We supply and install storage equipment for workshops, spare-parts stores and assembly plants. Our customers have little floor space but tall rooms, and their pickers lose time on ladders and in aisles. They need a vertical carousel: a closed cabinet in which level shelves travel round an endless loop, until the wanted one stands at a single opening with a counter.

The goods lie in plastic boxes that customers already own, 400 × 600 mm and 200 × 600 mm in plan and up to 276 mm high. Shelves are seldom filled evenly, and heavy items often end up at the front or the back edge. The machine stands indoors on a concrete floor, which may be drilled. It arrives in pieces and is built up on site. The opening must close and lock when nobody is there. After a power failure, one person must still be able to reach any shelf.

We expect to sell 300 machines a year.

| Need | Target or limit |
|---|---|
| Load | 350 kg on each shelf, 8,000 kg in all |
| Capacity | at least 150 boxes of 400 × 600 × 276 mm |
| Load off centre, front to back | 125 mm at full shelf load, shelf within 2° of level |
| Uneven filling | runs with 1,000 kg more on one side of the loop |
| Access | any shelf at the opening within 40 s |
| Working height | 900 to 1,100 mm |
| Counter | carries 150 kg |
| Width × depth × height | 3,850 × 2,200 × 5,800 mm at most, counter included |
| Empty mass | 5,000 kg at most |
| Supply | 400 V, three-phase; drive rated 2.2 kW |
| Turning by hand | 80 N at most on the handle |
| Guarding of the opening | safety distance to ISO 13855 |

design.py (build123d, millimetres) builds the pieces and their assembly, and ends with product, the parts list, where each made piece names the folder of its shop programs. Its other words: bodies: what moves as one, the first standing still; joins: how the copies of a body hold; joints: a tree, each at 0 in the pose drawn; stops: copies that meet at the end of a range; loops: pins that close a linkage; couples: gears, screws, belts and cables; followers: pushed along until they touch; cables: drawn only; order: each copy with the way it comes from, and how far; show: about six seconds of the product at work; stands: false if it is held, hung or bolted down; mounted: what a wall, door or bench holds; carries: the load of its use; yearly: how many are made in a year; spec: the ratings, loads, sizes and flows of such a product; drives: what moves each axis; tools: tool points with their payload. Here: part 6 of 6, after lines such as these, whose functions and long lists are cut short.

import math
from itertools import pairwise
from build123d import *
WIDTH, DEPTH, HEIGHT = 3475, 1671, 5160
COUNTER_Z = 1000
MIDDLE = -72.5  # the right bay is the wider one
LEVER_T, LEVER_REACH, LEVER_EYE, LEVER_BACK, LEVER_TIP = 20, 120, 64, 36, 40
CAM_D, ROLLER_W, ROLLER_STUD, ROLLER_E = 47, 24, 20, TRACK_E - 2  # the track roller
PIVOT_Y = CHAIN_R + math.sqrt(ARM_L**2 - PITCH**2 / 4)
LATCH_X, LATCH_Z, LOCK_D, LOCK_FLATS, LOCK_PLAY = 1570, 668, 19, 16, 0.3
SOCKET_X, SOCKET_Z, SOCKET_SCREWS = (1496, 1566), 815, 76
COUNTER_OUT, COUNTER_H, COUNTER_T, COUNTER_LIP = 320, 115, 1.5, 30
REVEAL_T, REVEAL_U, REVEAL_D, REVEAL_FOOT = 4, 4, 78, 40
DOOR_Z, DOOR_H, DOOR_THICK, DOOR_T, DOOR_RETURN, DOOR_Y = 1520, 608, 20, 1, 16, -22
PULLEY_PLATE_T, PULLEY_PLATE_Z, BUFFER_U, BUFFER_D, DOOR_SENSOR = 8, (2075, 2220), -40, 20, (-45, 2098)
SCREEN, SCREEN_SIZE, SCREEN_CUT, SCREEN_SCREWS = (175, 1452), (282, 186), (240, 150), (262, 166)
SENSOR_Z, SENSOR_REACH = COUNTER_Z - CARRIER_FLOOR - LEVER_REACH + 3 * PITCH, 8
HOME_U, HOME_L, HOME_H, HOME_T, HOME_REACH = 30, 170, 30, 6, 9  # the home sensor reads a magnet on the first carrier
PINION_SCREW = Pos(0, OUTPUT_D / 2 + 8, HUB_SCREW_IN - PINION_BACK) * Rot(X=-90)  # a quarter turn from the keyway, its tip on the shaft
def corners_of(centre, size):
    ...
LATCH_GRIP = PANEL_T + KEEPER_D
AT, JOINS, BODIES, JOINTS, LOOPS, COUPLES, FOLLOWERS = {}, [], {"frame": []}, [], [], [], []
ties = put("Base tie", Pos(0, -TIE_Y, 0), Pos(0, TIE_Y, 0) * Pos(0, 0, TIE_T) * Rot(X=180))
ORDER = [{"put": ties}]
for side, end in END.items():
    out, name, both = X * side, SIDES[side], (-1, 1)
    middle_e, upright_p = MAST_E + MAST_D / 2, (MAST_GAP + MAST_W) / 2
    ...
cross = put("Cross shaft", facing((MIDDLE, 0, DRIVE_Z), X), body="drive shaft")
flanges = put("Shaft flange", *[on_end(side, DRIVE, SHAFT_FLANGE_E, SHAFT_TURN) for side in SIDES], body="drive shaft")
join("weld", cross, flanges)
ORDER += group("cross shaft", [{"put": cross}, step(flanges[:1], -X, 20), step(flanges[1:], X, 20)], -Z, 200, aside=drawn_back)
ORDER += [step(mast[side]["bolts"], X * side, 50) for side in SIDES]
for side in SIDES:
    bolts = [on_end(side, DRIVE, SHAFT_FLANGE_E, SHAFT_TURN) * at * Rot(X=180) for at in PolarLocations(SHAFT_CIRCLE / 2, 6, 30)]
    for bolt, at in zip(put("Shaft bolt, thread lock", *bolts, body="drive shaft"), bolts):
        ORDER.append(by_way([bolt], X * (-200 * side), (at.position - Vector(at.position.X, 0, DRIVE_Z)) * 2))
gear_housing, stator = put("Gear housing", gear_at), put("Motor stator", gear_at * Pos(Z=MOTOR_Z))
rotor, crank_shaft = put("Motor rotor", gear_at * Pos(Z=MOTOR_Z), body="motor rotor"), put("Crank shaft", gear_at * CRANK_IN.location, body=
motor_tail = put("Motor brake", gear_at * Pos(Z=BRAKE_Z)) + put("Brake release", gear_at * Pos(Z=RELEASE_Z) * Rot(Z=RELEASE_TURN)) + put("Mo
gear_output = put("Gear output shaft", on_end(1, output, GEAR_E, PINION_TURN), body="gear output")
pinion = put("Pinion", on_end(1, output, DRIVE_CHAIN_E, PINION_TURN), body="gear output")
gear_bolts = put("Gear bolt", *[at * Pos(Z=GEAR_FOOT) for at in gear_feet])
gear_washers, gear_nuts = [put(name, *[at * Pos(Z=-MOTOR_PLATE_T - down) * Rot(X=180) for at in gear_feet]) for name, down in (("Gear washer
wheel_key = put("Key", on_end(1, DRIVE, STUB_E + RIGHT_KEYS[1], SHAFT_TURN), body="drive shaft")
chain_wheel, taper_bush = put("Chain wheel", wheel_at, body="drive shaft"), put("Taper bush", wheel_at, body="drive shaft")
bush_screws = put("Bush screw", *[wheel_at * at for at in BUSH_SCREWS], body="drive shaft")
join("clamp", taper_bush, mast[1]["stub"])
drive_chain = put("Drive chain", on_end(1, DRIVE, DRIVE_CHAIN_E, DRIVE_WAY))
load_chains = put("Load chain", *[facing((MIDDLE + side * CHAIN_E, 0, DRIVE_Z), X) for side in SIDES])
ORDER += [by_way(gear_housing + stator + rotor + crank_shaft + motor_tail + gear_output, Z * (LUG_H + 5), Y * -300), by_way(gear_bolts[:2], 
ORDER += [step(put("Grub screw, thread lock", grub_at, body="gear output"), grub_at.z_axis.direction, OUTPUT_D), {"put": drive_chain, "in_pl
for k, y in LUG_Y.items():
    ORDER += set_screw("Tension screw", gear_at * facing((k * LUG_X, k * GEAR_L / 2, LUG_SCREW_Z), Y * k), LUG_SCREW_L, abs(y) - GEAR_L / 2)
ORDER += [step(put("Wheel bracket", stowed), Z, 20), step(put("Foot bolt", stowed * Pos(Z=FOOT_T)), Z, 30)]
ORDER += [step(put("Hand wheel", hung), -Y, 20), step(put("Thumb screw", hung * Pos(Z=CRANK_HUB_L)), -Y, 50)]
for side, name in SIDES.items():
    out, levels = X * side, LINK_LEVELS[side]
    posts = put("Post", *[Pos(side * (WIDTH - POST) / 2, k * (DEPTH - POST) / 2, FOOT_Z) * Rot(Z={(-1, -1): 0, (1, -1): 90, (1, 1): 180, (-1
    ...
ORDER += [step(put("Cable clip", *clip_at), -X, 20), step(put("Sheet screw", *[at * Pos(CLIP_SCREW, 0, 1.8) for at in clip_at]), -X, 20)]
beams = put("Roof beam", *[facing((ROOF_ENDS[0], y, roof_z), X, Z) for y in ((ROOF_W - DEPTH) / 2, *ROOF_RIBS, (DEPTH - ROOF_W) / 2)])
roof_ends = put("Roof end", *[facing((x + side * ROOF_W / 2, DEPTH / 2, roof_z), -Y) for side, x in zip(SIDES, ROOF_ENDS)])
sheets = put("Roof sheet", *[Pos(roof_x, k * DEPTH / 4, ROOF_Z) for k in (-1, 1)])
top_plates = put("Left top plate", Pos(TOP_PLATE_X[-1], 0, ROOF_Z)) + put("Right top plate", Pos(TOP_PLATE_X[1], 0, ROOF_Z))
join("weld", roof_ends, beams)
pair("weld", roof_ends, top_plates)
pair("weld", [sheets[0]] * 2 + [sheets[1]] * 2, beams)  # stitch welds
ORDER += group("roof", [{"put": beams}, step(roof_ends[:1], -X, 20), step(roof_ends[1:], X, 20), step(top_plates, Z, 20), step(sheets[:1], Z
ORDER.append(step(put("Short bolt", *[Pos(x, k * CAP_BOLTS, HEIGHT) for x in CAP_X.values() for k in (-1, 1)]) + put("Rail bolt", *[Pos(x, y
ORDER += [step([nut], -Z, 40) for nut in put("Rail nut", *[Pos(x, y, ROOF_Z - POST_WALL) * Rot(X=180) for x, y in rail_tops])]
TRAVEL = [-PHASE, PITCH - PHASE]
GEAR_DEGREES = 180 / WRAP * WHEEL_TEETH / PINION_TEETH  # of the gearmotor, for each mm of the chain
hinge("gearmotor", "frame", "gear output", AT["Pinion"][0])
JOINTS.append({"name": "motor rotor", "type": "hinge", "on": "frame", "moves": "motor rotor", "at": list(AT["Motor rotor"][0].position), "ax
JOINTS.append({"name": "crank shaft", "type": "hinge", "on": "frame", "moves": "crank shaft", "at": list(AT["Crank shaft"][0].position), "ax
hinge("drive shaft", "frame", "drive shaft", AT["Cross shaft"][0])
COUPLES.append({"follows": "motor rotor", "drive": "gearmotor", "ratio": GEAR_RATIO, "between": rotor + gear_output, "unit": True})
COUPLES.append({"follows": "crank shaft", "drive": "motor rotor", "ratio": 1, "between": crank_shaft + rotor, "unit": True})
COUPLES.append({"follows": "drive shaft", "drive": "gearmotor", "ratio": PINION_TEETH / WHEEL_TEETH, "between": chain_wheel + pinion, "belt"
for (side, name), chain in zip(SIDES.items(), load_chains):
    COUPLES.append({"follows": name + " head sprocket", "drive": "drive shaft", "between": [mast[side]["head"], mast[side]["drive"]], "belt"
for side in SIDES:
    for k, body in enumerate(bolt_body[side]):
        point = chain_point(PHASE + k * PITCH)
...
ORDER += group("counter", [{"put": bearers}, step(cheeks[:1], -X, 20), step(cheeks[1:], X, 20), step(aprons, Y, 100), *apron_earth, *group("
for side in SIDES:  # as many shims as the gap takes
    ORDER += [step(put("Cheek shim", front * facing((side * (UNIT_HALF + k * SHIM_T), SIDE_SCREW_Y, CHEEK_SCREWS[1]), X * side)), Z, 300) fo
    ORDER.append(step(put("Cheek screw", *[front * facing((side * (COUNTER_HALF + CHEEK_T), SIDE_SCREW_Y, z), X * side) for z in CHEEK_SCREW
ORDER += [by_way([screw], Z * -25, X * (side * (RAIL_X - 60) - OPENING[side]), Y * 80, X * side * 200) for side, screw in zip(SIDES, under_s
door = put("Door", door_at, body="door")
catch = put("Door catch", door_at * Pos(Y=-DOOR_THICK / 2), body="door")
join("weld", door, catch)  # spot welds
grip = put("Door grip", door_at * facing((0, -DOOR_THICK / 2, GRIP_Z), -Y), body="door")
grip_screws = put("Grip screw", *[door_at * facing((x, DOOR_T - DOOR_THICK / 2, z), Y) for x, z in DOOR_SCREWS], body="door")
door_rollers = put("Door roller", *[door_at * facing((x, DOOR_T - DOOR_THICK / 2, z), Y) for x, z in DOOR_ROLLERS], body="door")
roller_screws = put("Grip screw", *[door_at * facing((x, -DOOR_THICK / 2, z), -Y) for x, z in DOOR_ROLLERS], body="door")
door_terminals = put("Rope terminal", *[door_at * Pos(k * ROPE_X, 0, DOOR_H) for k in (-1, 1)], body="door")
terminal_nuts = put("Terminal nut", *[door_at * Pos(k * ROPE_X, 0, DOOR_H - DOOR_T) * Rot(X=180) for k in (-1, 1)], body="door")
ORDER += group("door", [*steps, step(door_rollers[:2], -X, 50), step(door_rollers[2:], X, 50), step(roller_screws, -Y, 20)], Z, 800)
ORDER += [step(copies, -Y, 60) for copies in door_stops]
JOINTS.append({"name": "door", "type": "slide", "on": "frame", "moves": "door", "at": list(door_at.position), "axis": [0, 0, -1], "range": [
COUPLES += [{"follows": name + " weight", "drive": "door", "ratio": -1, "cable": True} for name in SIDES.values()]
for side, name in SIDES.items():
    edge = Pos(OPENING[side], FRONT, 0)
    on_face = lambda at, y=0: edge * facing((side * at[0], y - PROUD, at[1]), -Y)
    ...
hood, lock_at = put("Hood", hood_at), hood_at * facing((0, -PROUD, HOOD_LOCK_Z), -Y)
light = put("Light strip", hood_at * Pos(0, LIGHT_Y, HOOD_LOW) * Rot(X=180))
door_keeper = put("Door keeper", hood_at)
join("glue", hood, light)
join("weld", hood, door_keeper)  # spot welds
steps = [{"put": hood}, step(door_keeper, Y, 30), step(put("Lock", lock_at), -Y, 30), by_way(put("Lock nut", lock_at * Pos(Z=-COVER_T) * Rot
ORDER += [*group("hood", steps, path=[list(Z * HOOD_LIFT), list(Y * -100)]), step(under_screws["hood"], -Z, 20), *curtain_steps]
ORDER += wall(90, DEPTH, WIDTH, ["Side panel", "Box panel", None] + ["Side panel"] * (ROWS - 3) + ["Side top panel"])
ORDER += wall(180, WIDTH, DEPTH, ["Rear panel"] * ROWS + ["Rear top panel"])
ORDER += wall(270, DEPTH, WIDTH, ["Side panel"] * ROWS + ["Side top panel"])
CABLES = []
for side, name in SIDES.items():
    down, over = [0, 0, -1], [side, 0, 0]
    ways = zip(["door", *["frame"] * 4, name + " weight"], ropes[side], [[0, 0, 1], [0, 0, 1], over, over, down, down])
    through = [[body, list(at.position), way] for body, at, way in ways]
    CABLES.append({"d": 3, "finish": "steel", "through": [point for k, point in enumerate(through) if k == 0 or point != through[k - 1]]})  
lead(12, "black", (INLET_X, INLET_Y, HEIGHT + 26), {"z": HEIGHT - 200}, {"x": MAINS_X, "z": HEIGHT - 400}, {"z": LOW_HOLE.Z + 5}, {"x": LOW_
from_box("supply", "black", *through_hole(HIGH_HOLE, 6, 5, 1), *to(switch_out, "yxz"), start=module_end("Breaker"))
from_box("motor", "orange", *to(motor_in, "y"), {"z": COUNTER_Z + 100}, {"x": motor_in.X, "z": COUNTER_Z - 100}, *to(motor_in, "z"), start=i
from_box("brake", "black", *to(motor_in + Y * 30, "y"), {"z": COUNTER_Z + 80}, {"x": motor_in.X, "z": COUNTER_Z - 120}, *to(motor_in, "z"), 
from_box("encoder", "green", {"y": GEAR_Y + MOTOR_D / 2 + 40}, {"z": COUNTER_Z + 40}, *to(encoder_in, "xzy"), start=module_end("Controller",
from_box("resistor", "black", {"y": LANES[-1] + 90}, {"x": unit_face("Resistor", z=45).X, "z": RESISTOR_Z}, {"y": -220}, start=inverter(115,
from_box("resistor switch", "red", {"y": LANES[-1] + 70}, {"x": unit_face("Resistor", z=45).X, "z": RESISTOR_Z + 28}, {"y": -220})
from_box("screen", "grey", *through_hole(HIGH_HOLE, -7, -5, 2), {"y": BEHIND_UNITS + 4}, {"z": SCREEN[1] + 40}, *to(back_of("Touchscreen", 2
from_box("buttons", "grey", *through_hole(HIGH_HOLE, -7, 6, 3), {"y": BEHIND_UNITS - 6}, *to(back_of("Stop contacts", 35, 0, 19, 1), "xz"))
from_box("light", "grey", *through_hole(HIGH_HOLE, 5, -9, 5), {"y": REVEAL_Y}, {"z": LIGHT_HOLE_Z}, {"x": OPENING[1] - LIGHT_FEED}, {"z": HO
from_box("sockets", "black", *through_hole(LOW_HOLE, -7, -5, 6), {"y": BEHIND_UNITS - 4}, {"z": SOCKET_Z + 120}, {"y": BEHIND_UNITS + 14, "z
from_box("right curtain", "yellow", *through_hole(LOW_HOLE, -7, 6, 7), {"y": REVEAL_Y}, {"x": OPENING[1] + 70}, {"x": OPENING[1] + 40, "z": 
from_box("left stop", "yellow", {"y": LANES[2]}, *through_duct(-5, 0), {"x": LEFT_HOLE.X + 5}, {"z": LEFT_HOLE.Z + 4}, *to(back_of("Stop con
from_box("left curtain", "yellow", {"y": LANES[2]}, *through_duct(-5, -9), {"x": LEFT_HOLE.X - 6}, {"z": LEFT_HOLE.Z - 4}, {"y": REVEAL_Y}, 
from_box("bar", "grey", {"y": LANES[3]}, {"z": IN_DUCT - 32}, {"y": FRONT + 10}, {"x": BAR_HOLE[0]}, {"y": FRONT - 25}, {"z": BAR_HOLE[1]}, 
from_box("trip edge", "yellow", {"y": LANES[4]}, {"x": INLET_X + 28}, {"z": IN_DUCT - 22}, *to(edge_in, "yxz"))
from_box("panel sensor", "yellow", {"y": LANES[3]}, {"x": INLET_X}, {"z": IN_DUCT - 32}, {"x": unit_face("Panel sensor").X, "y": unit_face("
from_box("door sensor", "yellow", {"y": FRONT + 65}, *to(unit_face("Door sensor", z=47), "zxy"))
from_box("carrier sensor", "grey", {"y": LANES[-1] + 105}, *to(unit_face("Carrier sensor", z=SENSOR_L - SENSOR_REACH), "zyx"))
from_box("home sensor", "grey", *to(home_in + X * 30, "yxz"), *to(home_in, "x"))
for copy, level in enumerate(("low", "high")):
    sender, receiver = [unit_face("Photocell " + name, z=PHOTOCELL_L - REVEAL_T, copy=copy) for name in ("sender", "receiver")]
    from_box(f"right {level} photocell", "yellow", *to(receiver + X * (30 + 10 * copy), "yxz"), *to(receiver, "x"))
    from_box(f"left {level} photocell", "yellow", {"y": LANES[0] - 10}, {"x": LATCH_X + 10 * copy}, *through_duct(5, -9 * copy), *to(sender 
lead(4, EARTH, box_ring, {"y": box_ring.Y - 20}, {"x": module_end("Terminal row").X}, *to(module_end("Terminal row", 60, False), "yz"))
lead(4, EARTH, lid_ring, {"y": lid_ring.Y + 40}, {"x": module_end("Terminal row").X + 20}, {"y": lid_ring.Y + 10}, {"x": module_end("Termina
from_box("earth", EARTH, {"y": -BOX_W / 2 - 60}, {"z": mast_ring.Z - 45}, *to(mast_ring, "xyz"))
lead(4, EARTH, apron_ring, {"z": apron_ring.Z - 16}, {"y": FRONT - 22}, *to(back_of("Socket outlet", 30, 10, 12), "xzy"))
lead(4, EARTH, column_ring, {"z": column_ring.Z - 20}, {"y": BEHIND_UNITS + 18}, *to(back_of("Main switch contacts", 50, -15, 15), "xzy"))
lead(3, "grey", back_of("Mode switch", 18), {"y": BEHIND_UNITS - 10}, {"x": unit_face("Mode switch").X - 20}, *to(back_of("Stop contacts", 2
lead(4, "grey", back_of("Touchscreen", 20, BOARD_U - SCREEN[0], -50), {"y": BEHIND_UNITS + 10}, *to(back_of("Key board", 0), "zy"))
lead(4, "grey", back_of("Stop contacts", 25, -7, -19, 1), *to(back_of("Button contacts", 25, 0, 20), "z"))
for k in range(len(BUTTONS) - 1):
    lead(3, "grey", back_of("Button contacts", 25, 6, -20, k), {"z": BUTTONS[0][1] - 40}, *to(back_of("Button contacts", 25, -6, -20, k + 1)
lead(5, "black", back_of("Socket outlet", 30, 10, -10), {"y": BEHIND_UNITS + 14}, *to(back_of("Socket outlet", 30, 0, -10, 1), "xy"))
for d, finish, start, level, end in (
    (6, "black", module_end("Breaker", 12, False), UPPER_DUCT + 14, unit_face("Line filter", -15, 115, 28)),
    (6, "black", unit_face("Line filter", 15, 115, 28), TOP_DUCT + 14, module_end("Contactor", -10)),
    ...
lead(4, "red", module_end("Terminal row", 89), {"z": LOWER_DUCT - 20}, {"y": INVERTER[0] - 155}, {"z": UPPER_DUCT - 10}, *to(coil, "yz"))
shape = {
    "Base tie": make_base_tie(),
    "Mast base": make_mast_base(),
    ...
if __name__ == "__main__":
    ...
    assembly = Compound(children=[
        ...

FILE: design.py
        *[at * shape["Guide screw"] for at in AT["Guide screw"]],  # Guide screw
        *[at * shape["Board standoff"] for at in AT["Board standoff"]],  # Board standoff
        *[at * shape["Panel pin"] for at in AT["Panel pin"]],  # Panel pin
    ])


def made(folder, material, finish, **more):
    return {"folder": folder, "material": material, "finish": finish, **more}


def bought(name, material, finish, grams, **more):
    return {"bought": name, "material": material, "finish": finish, "grams": grams, **more}


def thread(d, start, end, male=False, pitch=None):
    return {"male": male, "d": d, "pitch": pitch or {3: 0.5, 4: 0.7, 5: 0.8, 6: 1, 8: 1.25, 10: 1.5, 12: 1.75, 16: 2}[d], "from": start, "to": end}

S235, S355, DC01, C45, ALLOY = "mild steel S235", "structural steel S355", "steel DC01", "steel C45", "alloy steel 42CrMo4"
SPRING = ("spring steel", "blackened spring steel")
LIGHT_GREY, CARRIER_PAINT, WHITE, ANTHRACITE, BLUE = "#c5c7c4 paint", "#d2d4d1 paint", "#f6f5ef paint", "#44484c paint", "#64839b paint"
MAST_PAINT, SLATE, MOTOR_PAINT, COUNTER_PAINT, ZINC = "#6f7f8c paint", "#4a515a paint", "#4d5f70 paint", "#6c7077 paint", "zinc steel"
BIN_BLUE = "#6789a4 plastic"
BARREL, BARREL_NUT = ([thread(22, (0, 0, 0), (0, 0, -16), male, 1.5)] for male in (True, False))
PHOTOCELL = [thread(8, (0, 0, 0), (0, 0, -REVEAL_T), True, 1)]
TOUCHSCREEN, PULLEY = "touchscreen panel, 12 inch, 24 V 15 W", "rope pulley 60 with ball bearing on a stud M8"
HEAD_BEARING, STUB_BEARING = "deep groove ball bearing 6310-2RS, 50 x 110 x 27", "deep groove ball bearing 6312-2RS, 60 x 130 x 31"
CHAIN_WHEEL = "sprocket 16B-2, 42 teeth, with taper bush 3030, bore 60, keyway 18, and its two screws"
GEARMOTOR = "gearmotor: helical-bevel gearbox 46.7:1, induction motor 2.2 kW 1430 rpm, spring brake 32 N m with release lever, hollow encoder 1024 lines, second input with a 17 square for a hand wheel"

product = {
    "name": "Vertical carousel storage system",
    "yearly": 300,
    "pieces": {
        "Base tie": made("base_tie", S235, MAST_PAINT),
        "Mast base": made("mast_base", S235, MAST_PAINT),
        "Mast foot": made("mast_foot", S235, MAST_PAINT),
        "Mast sole": made("mast_sole", S235, MAST_PAINT),
        "Upright": made("upright", S355, MAST_PAINT),
        "Mast cap": made("mast_cap", S235, MAST_PAINT),
        "Mast leg": made("mast_leg", S235, MAST_PAINT),
        "Leg cap": made("leg_cap", S235, MAST_PAINT),
        "Leg strap": made("leg_strap", S235, MAST_PAINT),
        "Batten": made("batten", S235, MAST_PAINT),
        "Head bracket": made("head_bracket", S235, MAST_PAINT),
        "Jack block": made("jack_block", S355, MAST_PAINT),
        "Motor plate": made("motor_plate", S235, MAST_PAINT),
        "Motor lug": made("motor_lug", S235, MAST_PAINT),
        "Foot cheek": made("foot_cheek", S235, MAST_PAINT),
        "Bearing pad": made("bearing_pad", S235, MAST_PAINT),
        "Head saddle": made("head_saddle", S235, MAST_PAINT),
        "Head cheek": made("head_cheek", S235, MAST_PAINT),
        "Slide block": made("slide_block", S355, MAST_PAINT),
        "Clamp plate": made("clamp_plate", S355, SLATE),
        "Spine": made("spine", S235, SLATE),
        "Spine rail": made("spine_rail", S355, SLATE),
        "Spine ramp": made("spine_ramp", S235, SLATE),
        "Foot plate": made("foot_plate", S235, SLATE),
        "Head plate": made("head_plate", S235, SLATE),
        "Inner rail": made("inner_rail", S355, MAST_PAINT),
        "Outer rail": made("outer_rail", S355, MAST_PAINT),
        "Long stay": made("long_stay", S235, MAST_PAINT),
        "Short stay": made("short_stay", S235, MAST_PAINT),
        "Rail stay": made("rail_stay", S235, MAST_PAINT),
        "Link lug": made("link_lug", S235, MAST_PAINT),
        "Wheel rail": made("wheel_rail", S355, MAST_PAINT),
        "Straight track": made("straight_track", S355, MAST_PAINT),
        "Carrier end": made("carrier_end", S235, CARRIER_PAINT),
        "Carrier beam": made("carrier_beam", DC01, CARRIER_PAINT),
        "Carrier floor": made("carrier_floor", DC01, CARRIER_PAINT),
        "Carrier back": made("carrier_back", DC01, CARRIER_PAINT),
        "Shelf ledge": made("shelf_ledge", S235, CARRIER_PAINT),
        "Arm": made("arm", S355, ZINC),
        "Stabiliser": made("stabiliser", S355, ZINC),
        "Hub": made("hub", C45, ZINC),
        "Chain bolt": made("chain_bolt", "case-hardening steel 16MnCr5", "blackened steel"),
        "Guide wheel": made("guide_wheel", C45, "#a81c28 paint"),
        "Needle bearing": bought("drawn cup needle bearing HK2210, 22 x 28 x 10", "bearing steel 100Cr6", "bright steel", 13),
        "Drive sprocket": made("drive_sprocket", C45, "blackened steel"),
        "Head sprocket": made("head_sprocket", C45, "blackened steel"),
        "Head axle": made("head_axle", ALLOY, "blackened steel"),
        "Left stub shaft": made("left_stub_shaft", ALLOY, "blackened steel"),
        "Right stub shaft": made("right_stub_shaft", ALLOY, "blackened steel"),
        "Cross shaft": made("cross_shaft", S355, MAST_PAINT),
        "Shaft flange": made("shaft_flange", S355, MAST_PAINT),
        "Bearing housing": made("bearing_housing", S355, "blackened steel"),
        "Bearing spacer": made("bearing_spacer", S355, "blackened steel"),
        "Post": made("post", S235, LIGHT_GREY),
        "Bolt bush": bought("wrapped composite bush 20 x 23 x 6", "steel with bronze and PTFE lining", "tin-plated steel", 4.5),
        "Hub bush": bought("wrapped composite bush 45 x 50 x 6", "steel with bronze and PTFE lining", "tin-plated steel", 17),
        "Bolt circlip": bought("shaft circlip DIN 471 20 x 1.2, groove 19 x 1.3", *SPRING, 1.3),
        "Pin clip": {"bought": "DIN6799 12"},
        "Hub dowel": {"bought": "ISO2338 10x22"},
        "Axle circlip": bought("shaft circlip DIN 471 50 x 2, groove 47 x 2.15", *SPRING, 10),
        "Stub circlip": bought("shaft circlip DIN 471 60 x 2, groove 57 x 2.15", *SPRING, 13),
        "Bore circlip": bought("bore circlip DIN 472 110 x 4, groove 114 x 4.15", *SPRING, 65),
        "Housing circlip": bought("bore circlip DIN 472 130 x 4, groove 134 x 4.15", *SPRING, 85),
        "Track roller, thread lock": bought("stud track roller 47 x 24, sealed needle bearing, stud M20 x 1.5", "bearing steel 100Cr6", "blackened steel", 380, threads=[thread(ROLLER_STUD, (0, 0, 0), (0, 0, 0.5 - LEVER_T), True, 1.5)]),
        "Load chain": bought("roller chain 24B-1, simplex, 216 pitches, in matched pairs, built with the chain bolts as every ninth pin", "steel", "dark grey steel", 55000),
        "Drive chain": bought("roller chain 16B-2, duplex, 102 pitches", "steel", "dark grey steel", 13900),
        "Chain wheel": bought(CHAIN_WHEEL, "steel C45", "steel", 22500),
        "Taper bush": bought(CHAIN_WHEEL, "cast iron", "blackened steel", 2900),
        "Bush screw": bought(CHAIN_WHEEL, "steel", "blackened steel", 45),
        "Pinion": bought("sprocket 16B-2, 15 teeth, bore 40, keyway 12", "steel C45", "steel", 3900, threads=[thread(10, *[(PINION_SCREW * Pos(Z=z)).position for z in (-8, 15)])]),
        "Key": bought("shaft key 18 x 11 x 70 to DIN 6885 A", "steel C45", "steel", 103),
        "Head bearing inner ring": bought(HEAD_BEARING, "bearing steel 100Cr6", "bright steel", 380),
        "Head bearing outer ring": bought(HEAD_BEARING, "bearing steel 100Cr6", "bright steel", 700),
        "Stub bearing inner ring": bought(STUB_BEARING, "bearing steel 100Cr6", "bright steel", 590),
        "Stub bearing outer ring": bought(STUB_BEARING, "bearing steel 100Cr6", "bright steel", 1130),
        "Gear housing": bought(GEARMOTOR, "cast iron", MOTOR_PAINT, 27000),
        "Gear output shaft": bought(GEARMOTOR, "alloy steel 42CrMo4", "steel", 3000),
        "Motor stator": bought(GEARMOTOR, "aluminium", MOTOR_PAINT, 16000),
        "Motor rotor": bought(GEARMOTOR, "steel", "steel", 8000),
        "Motor brake": bought(GEARMOTOR, "steel", "zinc steel", 5000),
        "Brake release": bought(GEARMOTOR, "steel", "zinc steel", 220),
        "Motor encoder": bought(GEARMOTOR, "aluminium", "black paint", 300),
        "Fan cowl": bought(GEARMOTOR, "mild steel", MOTOR_PAINT, 1200),
        "Crank shaft": bought(GEARMOTOR, "alloy steel 42CrMo4", "steel", 320),
        "Hand wheel": bought("closed-disc hand wheel 424, dished 82, hub 17 square, with a safety grip at radius 200 that folds in when let go, made to order", "aluminium", "yellow paint", 3600),
        "Wheel bracket": made("wheel_bracket", S235, MAST_PAINT),
        "Thumb screw": bought("knurled thumb screw DIN 464 M10 x 40", "steel", ZINC, 120, threads=[thread(10, (0, 0, 0), (0, 0, -40), True)]),
        "Foot bolt": {"bought": "ISO4017 M10x16"},
        "Clamp bolt": {"bought": "ISO4017 M12x40"},
        "Bearing bolt, thread lock": {"bought": "ISO4762 M12x35"},
        "Shaft bolt, thread lock": {"bought": "ISO4017 M12x30"},
        "Gear bolt": {"bought": "ISO4017 M12x55"},
        "Hub bolt, thread lock": {"bought": "ISO4017 M10x20"},
        "Pinch screw, thread lock": {"bought": "ISO4762 M10x55"},
        "Flange bolt": bought("serrated hex flange bolt M10 x 25, class 10.9, DIN 6921", "steel", ZINC, 30, threads=[thread(10, (0, 0, 0), (0, 0, -25), True)]),
        "Track bolt": bought("serrated hex flange bolt M10 x 16, class 10.9, DIN 6921", "steel", ZINC, 25, threads=[thread(10, (0, 0, 0), (0, 0, -16), True)]),
        "Jack screw": {"bought": "ISO4017 M20x140"},
        "Gib screw": {"bought": "ISO4017 M12x30"},
        "Tension screw": {"bought": "ISO4026 M12x45"},
        "Gear washer": {"bought": "ISO7089 M12"},
        "Gear nut": {"bought": "ISO7040 M12"},
        "Grub screw, thread lock": {"bought": "ISO4026 M10x8"},
        "Jack nut": {"bought": "ISO4035 M20"},
        "Thin nut": {"bought": "ISO4035 M12"},
        "Post foot": made("post_foot", S235, LIGHT_GREY),
        "Jamb bar": made("jamb_bar", S235, LIGHT_GREY),
        "End rail": made("end_rail", S235, LIGHT_GREY),
        "Deep rail": made("deep_rail", S235, LIGHT_GREY),
        "Rail shelf": made("rail_shelf", S235, LIGHT_GREY),
        "Rail tray": made("rail_tray", S235, LIGHT_GREY),
        "Roof beam": made("roof_beam", S235, LIGHT_GREY),
        "Roof end": made("roof_end", S235, LIGHT_GREY),
        "Left top plate": made("left_top_plate", S235, LIGHT_GREY),
        "Right top plate": made("right_top_plate", S235, LIGHT_GREY),
        "Roof sheet": made("roof_sheet", DC01, LIGHT_GREY),
        "Rear panel": made("rear_panel", DC01, LIGHT_GREY),
        "Rear top panel": made("rear_top_panel", DC01, LIGHT_GREY),
        "Front panel": made("rear_panel", DC01, LIGHT_GREY),
        "Front top panel": made("rear_top_panel", DC01, LIGHT_GREY),
        "Side panel": made("side_panel", DC01, LIGHT_GREY),
        "Side top panel": made("side_top_panel", DC01, LIGHT_GREY),
        "Box panel": made("box_panel", DC01, LIGHT_GREY),
        "Service panel": made("service_panel", DC01, LIGHT_GREY),
        "Control box": made("control_box", DC01, LIGHT_GREY),
        "Box lid": made("box_lid", DC01, LIGHT_GREY),
        "Left jamb": made("left_jamb", DC01, ANTHRACITE),
        "Right jamb": made("right_jamb", DC01, ANTHRACITE),
        "Left reveal": made("left_reveal", S235, ANTHRACITE),
        "Right reveal": made("right_reveal", S235, ANTHRACITE),
        "Left column": made("left_column", DC01, ANTHRACITE),
        "Right column": made("right_column", DC01, ANTHRACITE),
        "Weight tube": made("weight_tube", S235, ANTHRACITE),
        "Left pulley plate": made("left_pulley_plate", S235, ANTHRACITE),
        "Right pulley plate": made("right_pulley_plate", S235, ANTHRACITE),
        "Latch keeper": made("latch_keeper", S235, ANTHRACITE),
        "Hood tab": made("hood_tab", S235, ANTHRACITE),
        "Home bracket": made("home_bracket", S235, ANTHRACITE),
        "Door": made("door", DC01, BLUE),
        "Door catch": made("door_catch", S235, BLUE),
        "Cheek": made("cheek", S235, BLUE),
        "Cheek shim": made("cheek_shim", "galvanised steel DX51D", ZINC),
        "Left apron": made("left_apron", DC01, BLUE),
        "Middle apron": made("middle_apron", DC01, BLUE),
        "Right apron": made("right_apron", DC01, BLUE),
        "Counter bearer": made("counter_bearer", S235, BLUE),
        "Sill bearer": made("sill_bearer", S235, BLUE),
        "Hood": made("hood", DC01, WHITE),
        "Door keeper": made("door_keeper", S235, WHITE),
        "Counter": made("counter", DC01, COUNTER_PAINT),
        "Box bar": made("box_bar", S235, MAST_PAINT),
        "Door grip": made("door_grip", "aluminium 6063-T6", "aluminium"),
        "Door guide": made("door_guide", "HDPE", "black plastic"),
        "Counterweight": made("counterweight", S235, ZINC),
        "Key bezel": made("key_bezel", "acrylic", "#34373a plastic"),
        "Key board": made("key_board", "FR4", "green"),
        "Shelf": made("shelf", DC01, CARRIER_PAINT),
        "Shelf support": made("shelf_support", DC01, CARRIER_PAINT),
        "Dowel plate": made("dowel_plate", S235, ZINC),
        "Low narrow box": bought("storage box 200 x 600 x 90", "PP", BIN_BLUE, 550, prop=True),
        "Low wide box": bought("storage box 400 x 600 x 90", "PP", BIN_BLUE, 900, prop=True),
        "Medium narrow box": bought("storage box 200 x 600 x 152", "PP", BIN_BLUE, 800, prop=True),
        "Medium wide box": bought("storage box 400 x 600 x 152", "PP", BIN_BLUE, 1250, prop=True),
        "Tall narrow box": bought("storage box 200 x 600 x 276", "PP", BIN_BLUE, 1350, prop=True),
        "Tall wide box": bought("storage box 400 x 600 x 276", "PP", BIN_BLUE, 1950, prop=True),
        "White carton": bought("white carton of stored goods", "card", "#dededf paint", 90, prop=True),
        "Long carton": bought("long carton of stored goods", "card", "#d9c0a0 paint", 150, prop=True),
        "Brown carton": bought("brown carton of stored goods", "card", "#d9c0a0 paint", 100, prop=True),
        "Small carton": bought("small carton of stored goods", "card", "#c9ad87 paint", 25, prop=True),
        "Pale carton": bought("pale carton of stored goods", "card", "#d3d4c4 paint", 50, prop=True),
        "Breaker": bought("circuit breaker, 3 poles, C 16 A", "PA6 V0", "light grey plastic", 350),
        "Socket breaker": bought("residual current breaker with overload trip, 1 pole and neutral, B 10 A, 30 mA", "PA6 V0", "light grey plastic", 130),
        "Power supply": bought("rail power supply 24 V 5 A 120 W", "PA6 V0", "aluminium", 600),
        "Controller": bought("programmable controller 24 V with Ethernet, encoder counter, 14 inputs and 10 outputs", "PA6 V0", "dark grey plastic", 450),
        "Safety relay": bought("configurable safety relay 24 V, 20 safe inputs, 4 safe outputs", "PA6 V0", "yellow plastic", 330),
        "Brake rectifier": bought("brake rectifier 230 V 1 A, with a relay for a 24 V control input", "PA6 V0", "light grey plastic", 120),
        "Terminal row": bought("row of 32 two-tier rail terminals 4 mm2 with earth terminals", "PA6 V0", "light grey plastic", 400),
        "Contactor": bought("contactor, 3 poles, 12 A, coil 24 V", "PA6 V0", "light grey plastic", 360),
        "DIN rail": bought("top-hat rail 35 x 7.5 x 260, EN 60715", "steel", ZINC, 90),
        "Inverter": bought("frequency inverter 400 V 2.2 kW 5.6 A with brake chopper, holding brake output and safe torque off", "PC-ABS V0", "dark grey plastic", 2400),
        "Line filter": bought("three-phase line filter 400 V 16 A", "aluminium", "aluminium", 1100),
        "Resistor": bought("braking resistor 100 ohm 600 W in a cage, with thermal switch", "aluminium", ZINC, 2600),
        "Gland": bought("nylon gland M20 x 1.5 for cable 6 to 13", "PA6", "light grey plastic", 10, threads=[thread(20, (0, 0, 0), (0, 0, -10), True, 1.5)]),
        "Gland nut": bought("nylon gland nut M20 x 1.5", "PA6", "light grey plastic", 2, threads=[thread(20, (0, 0, 0), (0, 0, 6), pitch=1.5)]),
        "Small gland": bought("nylon gland M12 x 1.5 for cable 3 to 6.5", "PA6", "light grey plastic", 4, threads=[thread(12, (0, 0, 0), (0, 0, -8), True, 1.5)]),
        "Small gland nut": bought("nylon gland nut M12 x 1.5", "PA6", "light grey plastic", 1, threads=[thread(12, (0, 0, 0), (0, 0, 5), pitch=1.5)]),
        "Ring terminal": bought("insulated earth lug for a stud M5 and 2.5 mm2", "copper, tinned", "tin", 0.85),
        "Earth stud": {"bought": "STUD M5x12"},
        "Hood pin": {"bought": "STUD M6x16"},
        "Cable clip": bought("rubber-lined clamp for a cable of 12, with one screw", "steel", ZINC, 7),
        "Cable duct": bought("cable duct 25 x 30, self-adhesive", "PVC", "grey plastic", 620),
        "Snap bush": bought("snap-in cable bush for a 10 hole", "PA6", "black plastic", 0.5),
        "Grommet": bought("open grommet for a 36 hole in 2 mm sheet", "rubber EPDM", "black rubber", 3),
        "Carrier sensor": bought("inductive proximity switch M12 x 1, range 6, 24 V", "brass", "nickel", 30, threads=[thread(12, (0, 0, 0), (0, 0, -SENSOR_REACH), True, 1)]),
        "Home sensor": bought("magnetic proximity switch M12 x 1, range 30, 24 V", "brass", "nickel", 30, threads=[thread(12, (0, 0, 0), (0, 0, -HOME_REACH), True, 1)]),
        "Home magnet": bought("pot magnet 16 x 6 with stud M5", "steel", "nickel", 10, threads=[thread(5, (0, 0, 0), (0, 0, -12), True)]),
        "Panel sensor": bought("fail-safe inductive switch M12 x 1, range 4, 24 V, for the service panel", "brass", "nickel", 30, threads=[thread(12, (0, 0, 0), (0, 0, -35), True, 1)]),
        "Door sensor": bought("fail-safe inductive switch M12 x 1, range 4, 24 V, for the door", "brass", "nickel", 30, threads=[thread(12, (0, 0, 0), (0, 0, -8), True, 1)]),
        "Emergency stop": bought("emergency stop mushroom head, 22 mm, twist release", "PA6", "#c8283c plastic", 25, threads=BARREL),
        "Stop contacts": bought("contact block 2 NC for an emergency stop", "PA6 V0", "yellow plastic", 35, threads=BARREL_NUT),
        "Reset button": bought("push button head, 22 mm, lit 24 V", "PC", "#e8a050 plastic", 15, threads=BARREL),
        "Jog button": bought("push button head, 22 mm", "PA6", "black plastic", 15, threads=BARREL),
        "Button contacts": bought("contact block 1 NO, 24 V", "PA6 V0", "grey plastic", 33, threads=BARREL_NUT),
        "Main switch": bought("main switch handle, lockable, plate 66 x 66", "PA6 V0", "black plastic", 60, threads=BARREL),
        "Main switch contacts": bought("load switch, 3 poles, 400 V 32 A", "PA6 V0", "black plastic", 170, threads=BARREL_NUT),
        "Lock": bought("push lock, barrel M19 x 1, 16 across flats, bolt throw 15", "zinc", "chrome", 40, threads=[thread(LOCK_D, (0, 0, 0), (0, 0, -18), True, 1)]),
        "Mode switch": bought("key-operated switch, barrel M19 x 1, 16 across flats, 24 V", "zinc", "chrome", 40, threads=[thread(LOCK_D, (0, 0, 0), (0, 0, -18), True, 1)]),
        "Latch": bought("quarter-turn latch, barrel M19 x 1, 16 across flats", "zinc", "dark grey paint", 55, threads=[thread(LOCK_D, (0, 0, 0), (0, 0, -18), True, 1), thread(8, (0, 0, -LATCH_GRIP), (0, 0, -LATCH_GRIP - 5), True)]),
        "Latch cam": bought("latch cam, 68 long", "steel", ZINC, 45, threads=[thread(8, (0, 0, 0), (0, 0, -4))]),
        "Lid pull": bought("snap-in flush pull for a 92 x 36 cut-out", "PA6 V0", "black plastic", 15),
        "Ball plunger, thread lock": bought("ball plunger M10 x 19, slot, steel, 20 to 40 N", "mild steel", "blackened steel", 9.8, threads=[thread(10, (0, 0, 0), (0, 0, -19), True)]),
        "Lock nut": bought("barrel nut M19 x 1", "steel", ZINC, 4, threads=[thread(LOCK_D, (0, 0, 0), (0, 0, 4), pitch=1)]),
        "Touchscreen": bought(TOUCHSCREEN, "aluminium", ANTHRACITE, 1100, threads=[thread(4, (x, y, 0), (x, y, 6)) for x, y in corners_of((0, 0), SCREEN_SCREWS)]),
        "Touchscreen glass": bought(TOUCHSCREEN, "glass", "#eef1f4 paint", 120),
        "Key switch": bought("tactile key 12 x 12 with square cap, 24 V 50 mA", "PA6", "white plastic", 2),
        "Socket outlet": bought("panel socket outlet with flap, 230 V 16 A", "PA6 V0", "black plastic", 130, threads=[thread(4, (0, k * SOCKET_SCREWS / 2, 0), (0, k * SOCKET_SCREWS / 2, 8)) for k in (-1, 1)]),
        "Light curtain": bought("safety light curtain stick, type 4, resolution 14, field 540 high with no blind zone, 24 V", "aluminium", "black paint", 330),
        "Photocell sender": bought("safety light barrier, sender M8 x 1, range 4 m, 24 V", "brass", "nickel", 17, threads=PHOTOCELL),
        "Photocell receiver": bought("safety light barrier, receiver M8 x 1, range 4 m, 24 V", "brass", "nickel", 17, threads=PHOTOCELL),
        "Light strip": bought("LED light bar 24 V 25 W", "aluminium", "white plastic", 380),
        "Confirmation bar": bought("switching strip 24 V, self-adhesive", "TPE", "light grey plastic", 380),
        "Trip edge": bought("safety bumper 53 x 80 to ISO 13856-3, two channels 24 V, overtravel 50, skinned foam on a self-adhesive rail", "foam", "black rubber", 2600),
        "Pulley": bought(PULLEY, "PA6", "white plastic", 30),
        "Pulley stud": bought(PULLEY, "steel", ZINC, 35, threads=[thread(8, (0, 0, 0), (0, 0, 0.5 - PULLEY_PLATE_T), True)]),
        "Door buffer": bought("magnetic door stop 20 x 20 x 25, rubber-faced, holding 10 N, with stud M8", "rubber NR", "black rubber", 22, threads=[thread(8, (0, 0, 0), (0, 0, -7.5), True)]),
        "Door roller": bought("door roller 40 x 10 with ball bearing, on a boss tapped M5", "acetal (POM)", "white plastic", 28, threads=[thread(5, (0, 0, 0), (0, 0, 12))]),
        "Rope terminal": bought("swaged stud M5 for 3 mm wire rope", "stainless steel 304", "steel", 8, threads=[thread(5, (0, 0, 0), (0, 0, -9), True)]),
        "Short bolt": {"bought": "ISO4017 M8x12"},
        "Rail bolt": {"bought": "ISO4017 M8x16"},
        "Rail nut": {"bought": "ISO4032 M8"},
        "Terminal nut": {"bought": "ISO4032 M5"},
        "Panel screw": {"bought": "TAPPING 4.8x13"},
        "Sheet screw": {"bought": "TAPPING 4.8x9.5"},
        "Grip screw": {"bought": "ISO7045 M5x8"},
        "Cheek screw": {"bought": "ISO7380 M6x16"},
        "Jamb screw": {"bought": "ISO7380 M6x12"},
        "Counter stud": {"bought": "STUD M6x12", "finish": COUNTER_PAINT},
        "Counter nut": bought("hex flange nut DIN 6923 M6", "steel", ZINC, 3.3, threads=[thread(6, (0, 0, 0), (0, 0, 6))]),
        "Curtain screw": {"bought": "TAPPING 4.8x16"},
        "Clinch nut": {"bought": "CLINCH M6"},
        "Fitting screw": {"bought": "ISO7045 M4x6"},
        "Board screw": {"bought": "ISO7045 M3x6"},
        "Guide screw": bought("countersunk tapping screw ISO 7050 ST4.8 x 13", "steel", ZINC, 1.6, threads=[thread(4.8, (0, 0, -2.25), (0, 0, -13), True, -1.6)]),
        "Board standoff": {"bought": "STANDOFF M3x10"},
        "Panel pin": {"bought": "ISO2338 8x24"},
    },
    "bodies": BODIES,
    "joins": JOINS,
    "joints": JOINTS,
    "loops": LOOPS,
    "couples": COUPLES,
    "followers": FOLLOWERS,
    # At the drive shaft this is 1750 N m, and the chains run at 125 mm/s.
    "drives": [{"joint": "gearmotor", "by": stator + rotor, "rated": 650, "peak": 975, "speed": 184, "brake": True}],
    "stops": [{"joint": "door", "at": 0, "between": door + ["Door buffer-1"]}, {"joint": "door", "at": DOOR_Z - COUNTER_Z, "between": door + counter}],
    "tools": [{"on": "Carrier floor-1", "at": [MIDDLE, -PIVOT_Y, COUNTER_Z], "payload_kg": 350}],
    "stands": False,
    "mounted": ties,  # each by two floor anchors M16
    "carries": [{"on": counter, "newtons": 1500}, {"on": ["Carrier floor-1"], "newtons": 3430}],

    # 400 V, 3 phases, neutral and earth, 16 A: roof gland, main switch, breaker, line filter, first contactor, inverter (5.6 A, 8.4 A peak).
    #   Motor, 4.7 A: inverter, "motor" cable (4 x 1.5 shielded, with a pair for the thermistor); its fan turns with its rotor. Braking resistor: the inverter's chopper, "resistor" cable.
    #   The resistor's thermal switch lies in series with the first contactor's coil, "resistor switch" cable: if the chopper fails short, it takes the mains off the inverter.
    # 230 V from one phase: socket outlets by their own breaker, 10 A and 30 mA, "sockets" cable; the 24 V supply; brake, 0.25 A: second contactor, brake rectifier, "brake" cable.
    #   The inverter's brake output works the rectifier's relay. It lifts the brake only once the motor holds the load, and lets it fall in at standstill, on a trip and on overspeed.
    # 24 V, 5 A from the power supply: controller 0.5 A; touchscreen 0.6 A, "screen" cable with Ethernet; light strip 1 A, controller output, "light" cable; sensors and coils 0.8 A.
    #   Controller inputs: "encoder", "carrier sensor", "home sensor" and "bar" cables; mode switch, reset and jog buttons in the "buttons" cable; the inverter's torque and fault.
    #   The carrier sensor marks each pitch, and the home sensor the first carrier. From the torque of each move the controller works out the imbalance, warns at 1000 kg, and at
    #   1200 kg allows only moves that lessen it: 1290 N m at the drive shaft, against 1750 of the drive and 4180 of the brake.
    #   A stop takes up to 0.33 s and 35 mm. A hand can reach the carriers in that time, so the nip at the sill is soft for 50, and the lowest beam stands 45 above it.
    # 5 V, 10 mA from the touchscreen: key board, read over I2C.
    "cables": CABLES,
    "order": ORDER,
    "show": [
        {"move": {"gearmotor": round((TRAVEL[1] - 3) * GEAR_DEGREES)}, "seconds": 1.3},
        {"move": {"gearmotor": round((TRAVEL[0] + 3) * GEAR_DEGREES)}, "seconds": 2.7},
        {"move": {"gearmotor": 0}, "seconds": 1.4},
        {"move": {"door": DOOR_Z - COUNTER_Z}, "seconds": 0.8},
        {"move": {"door": 0}, "seconds": 0.8},
    ],
    "spec": {"size": [WIDTH, DEPTH + COUNTER_OUT, HEIGHT], "grams": 4_000_000, "volts": 400, "watts": 2200},
}
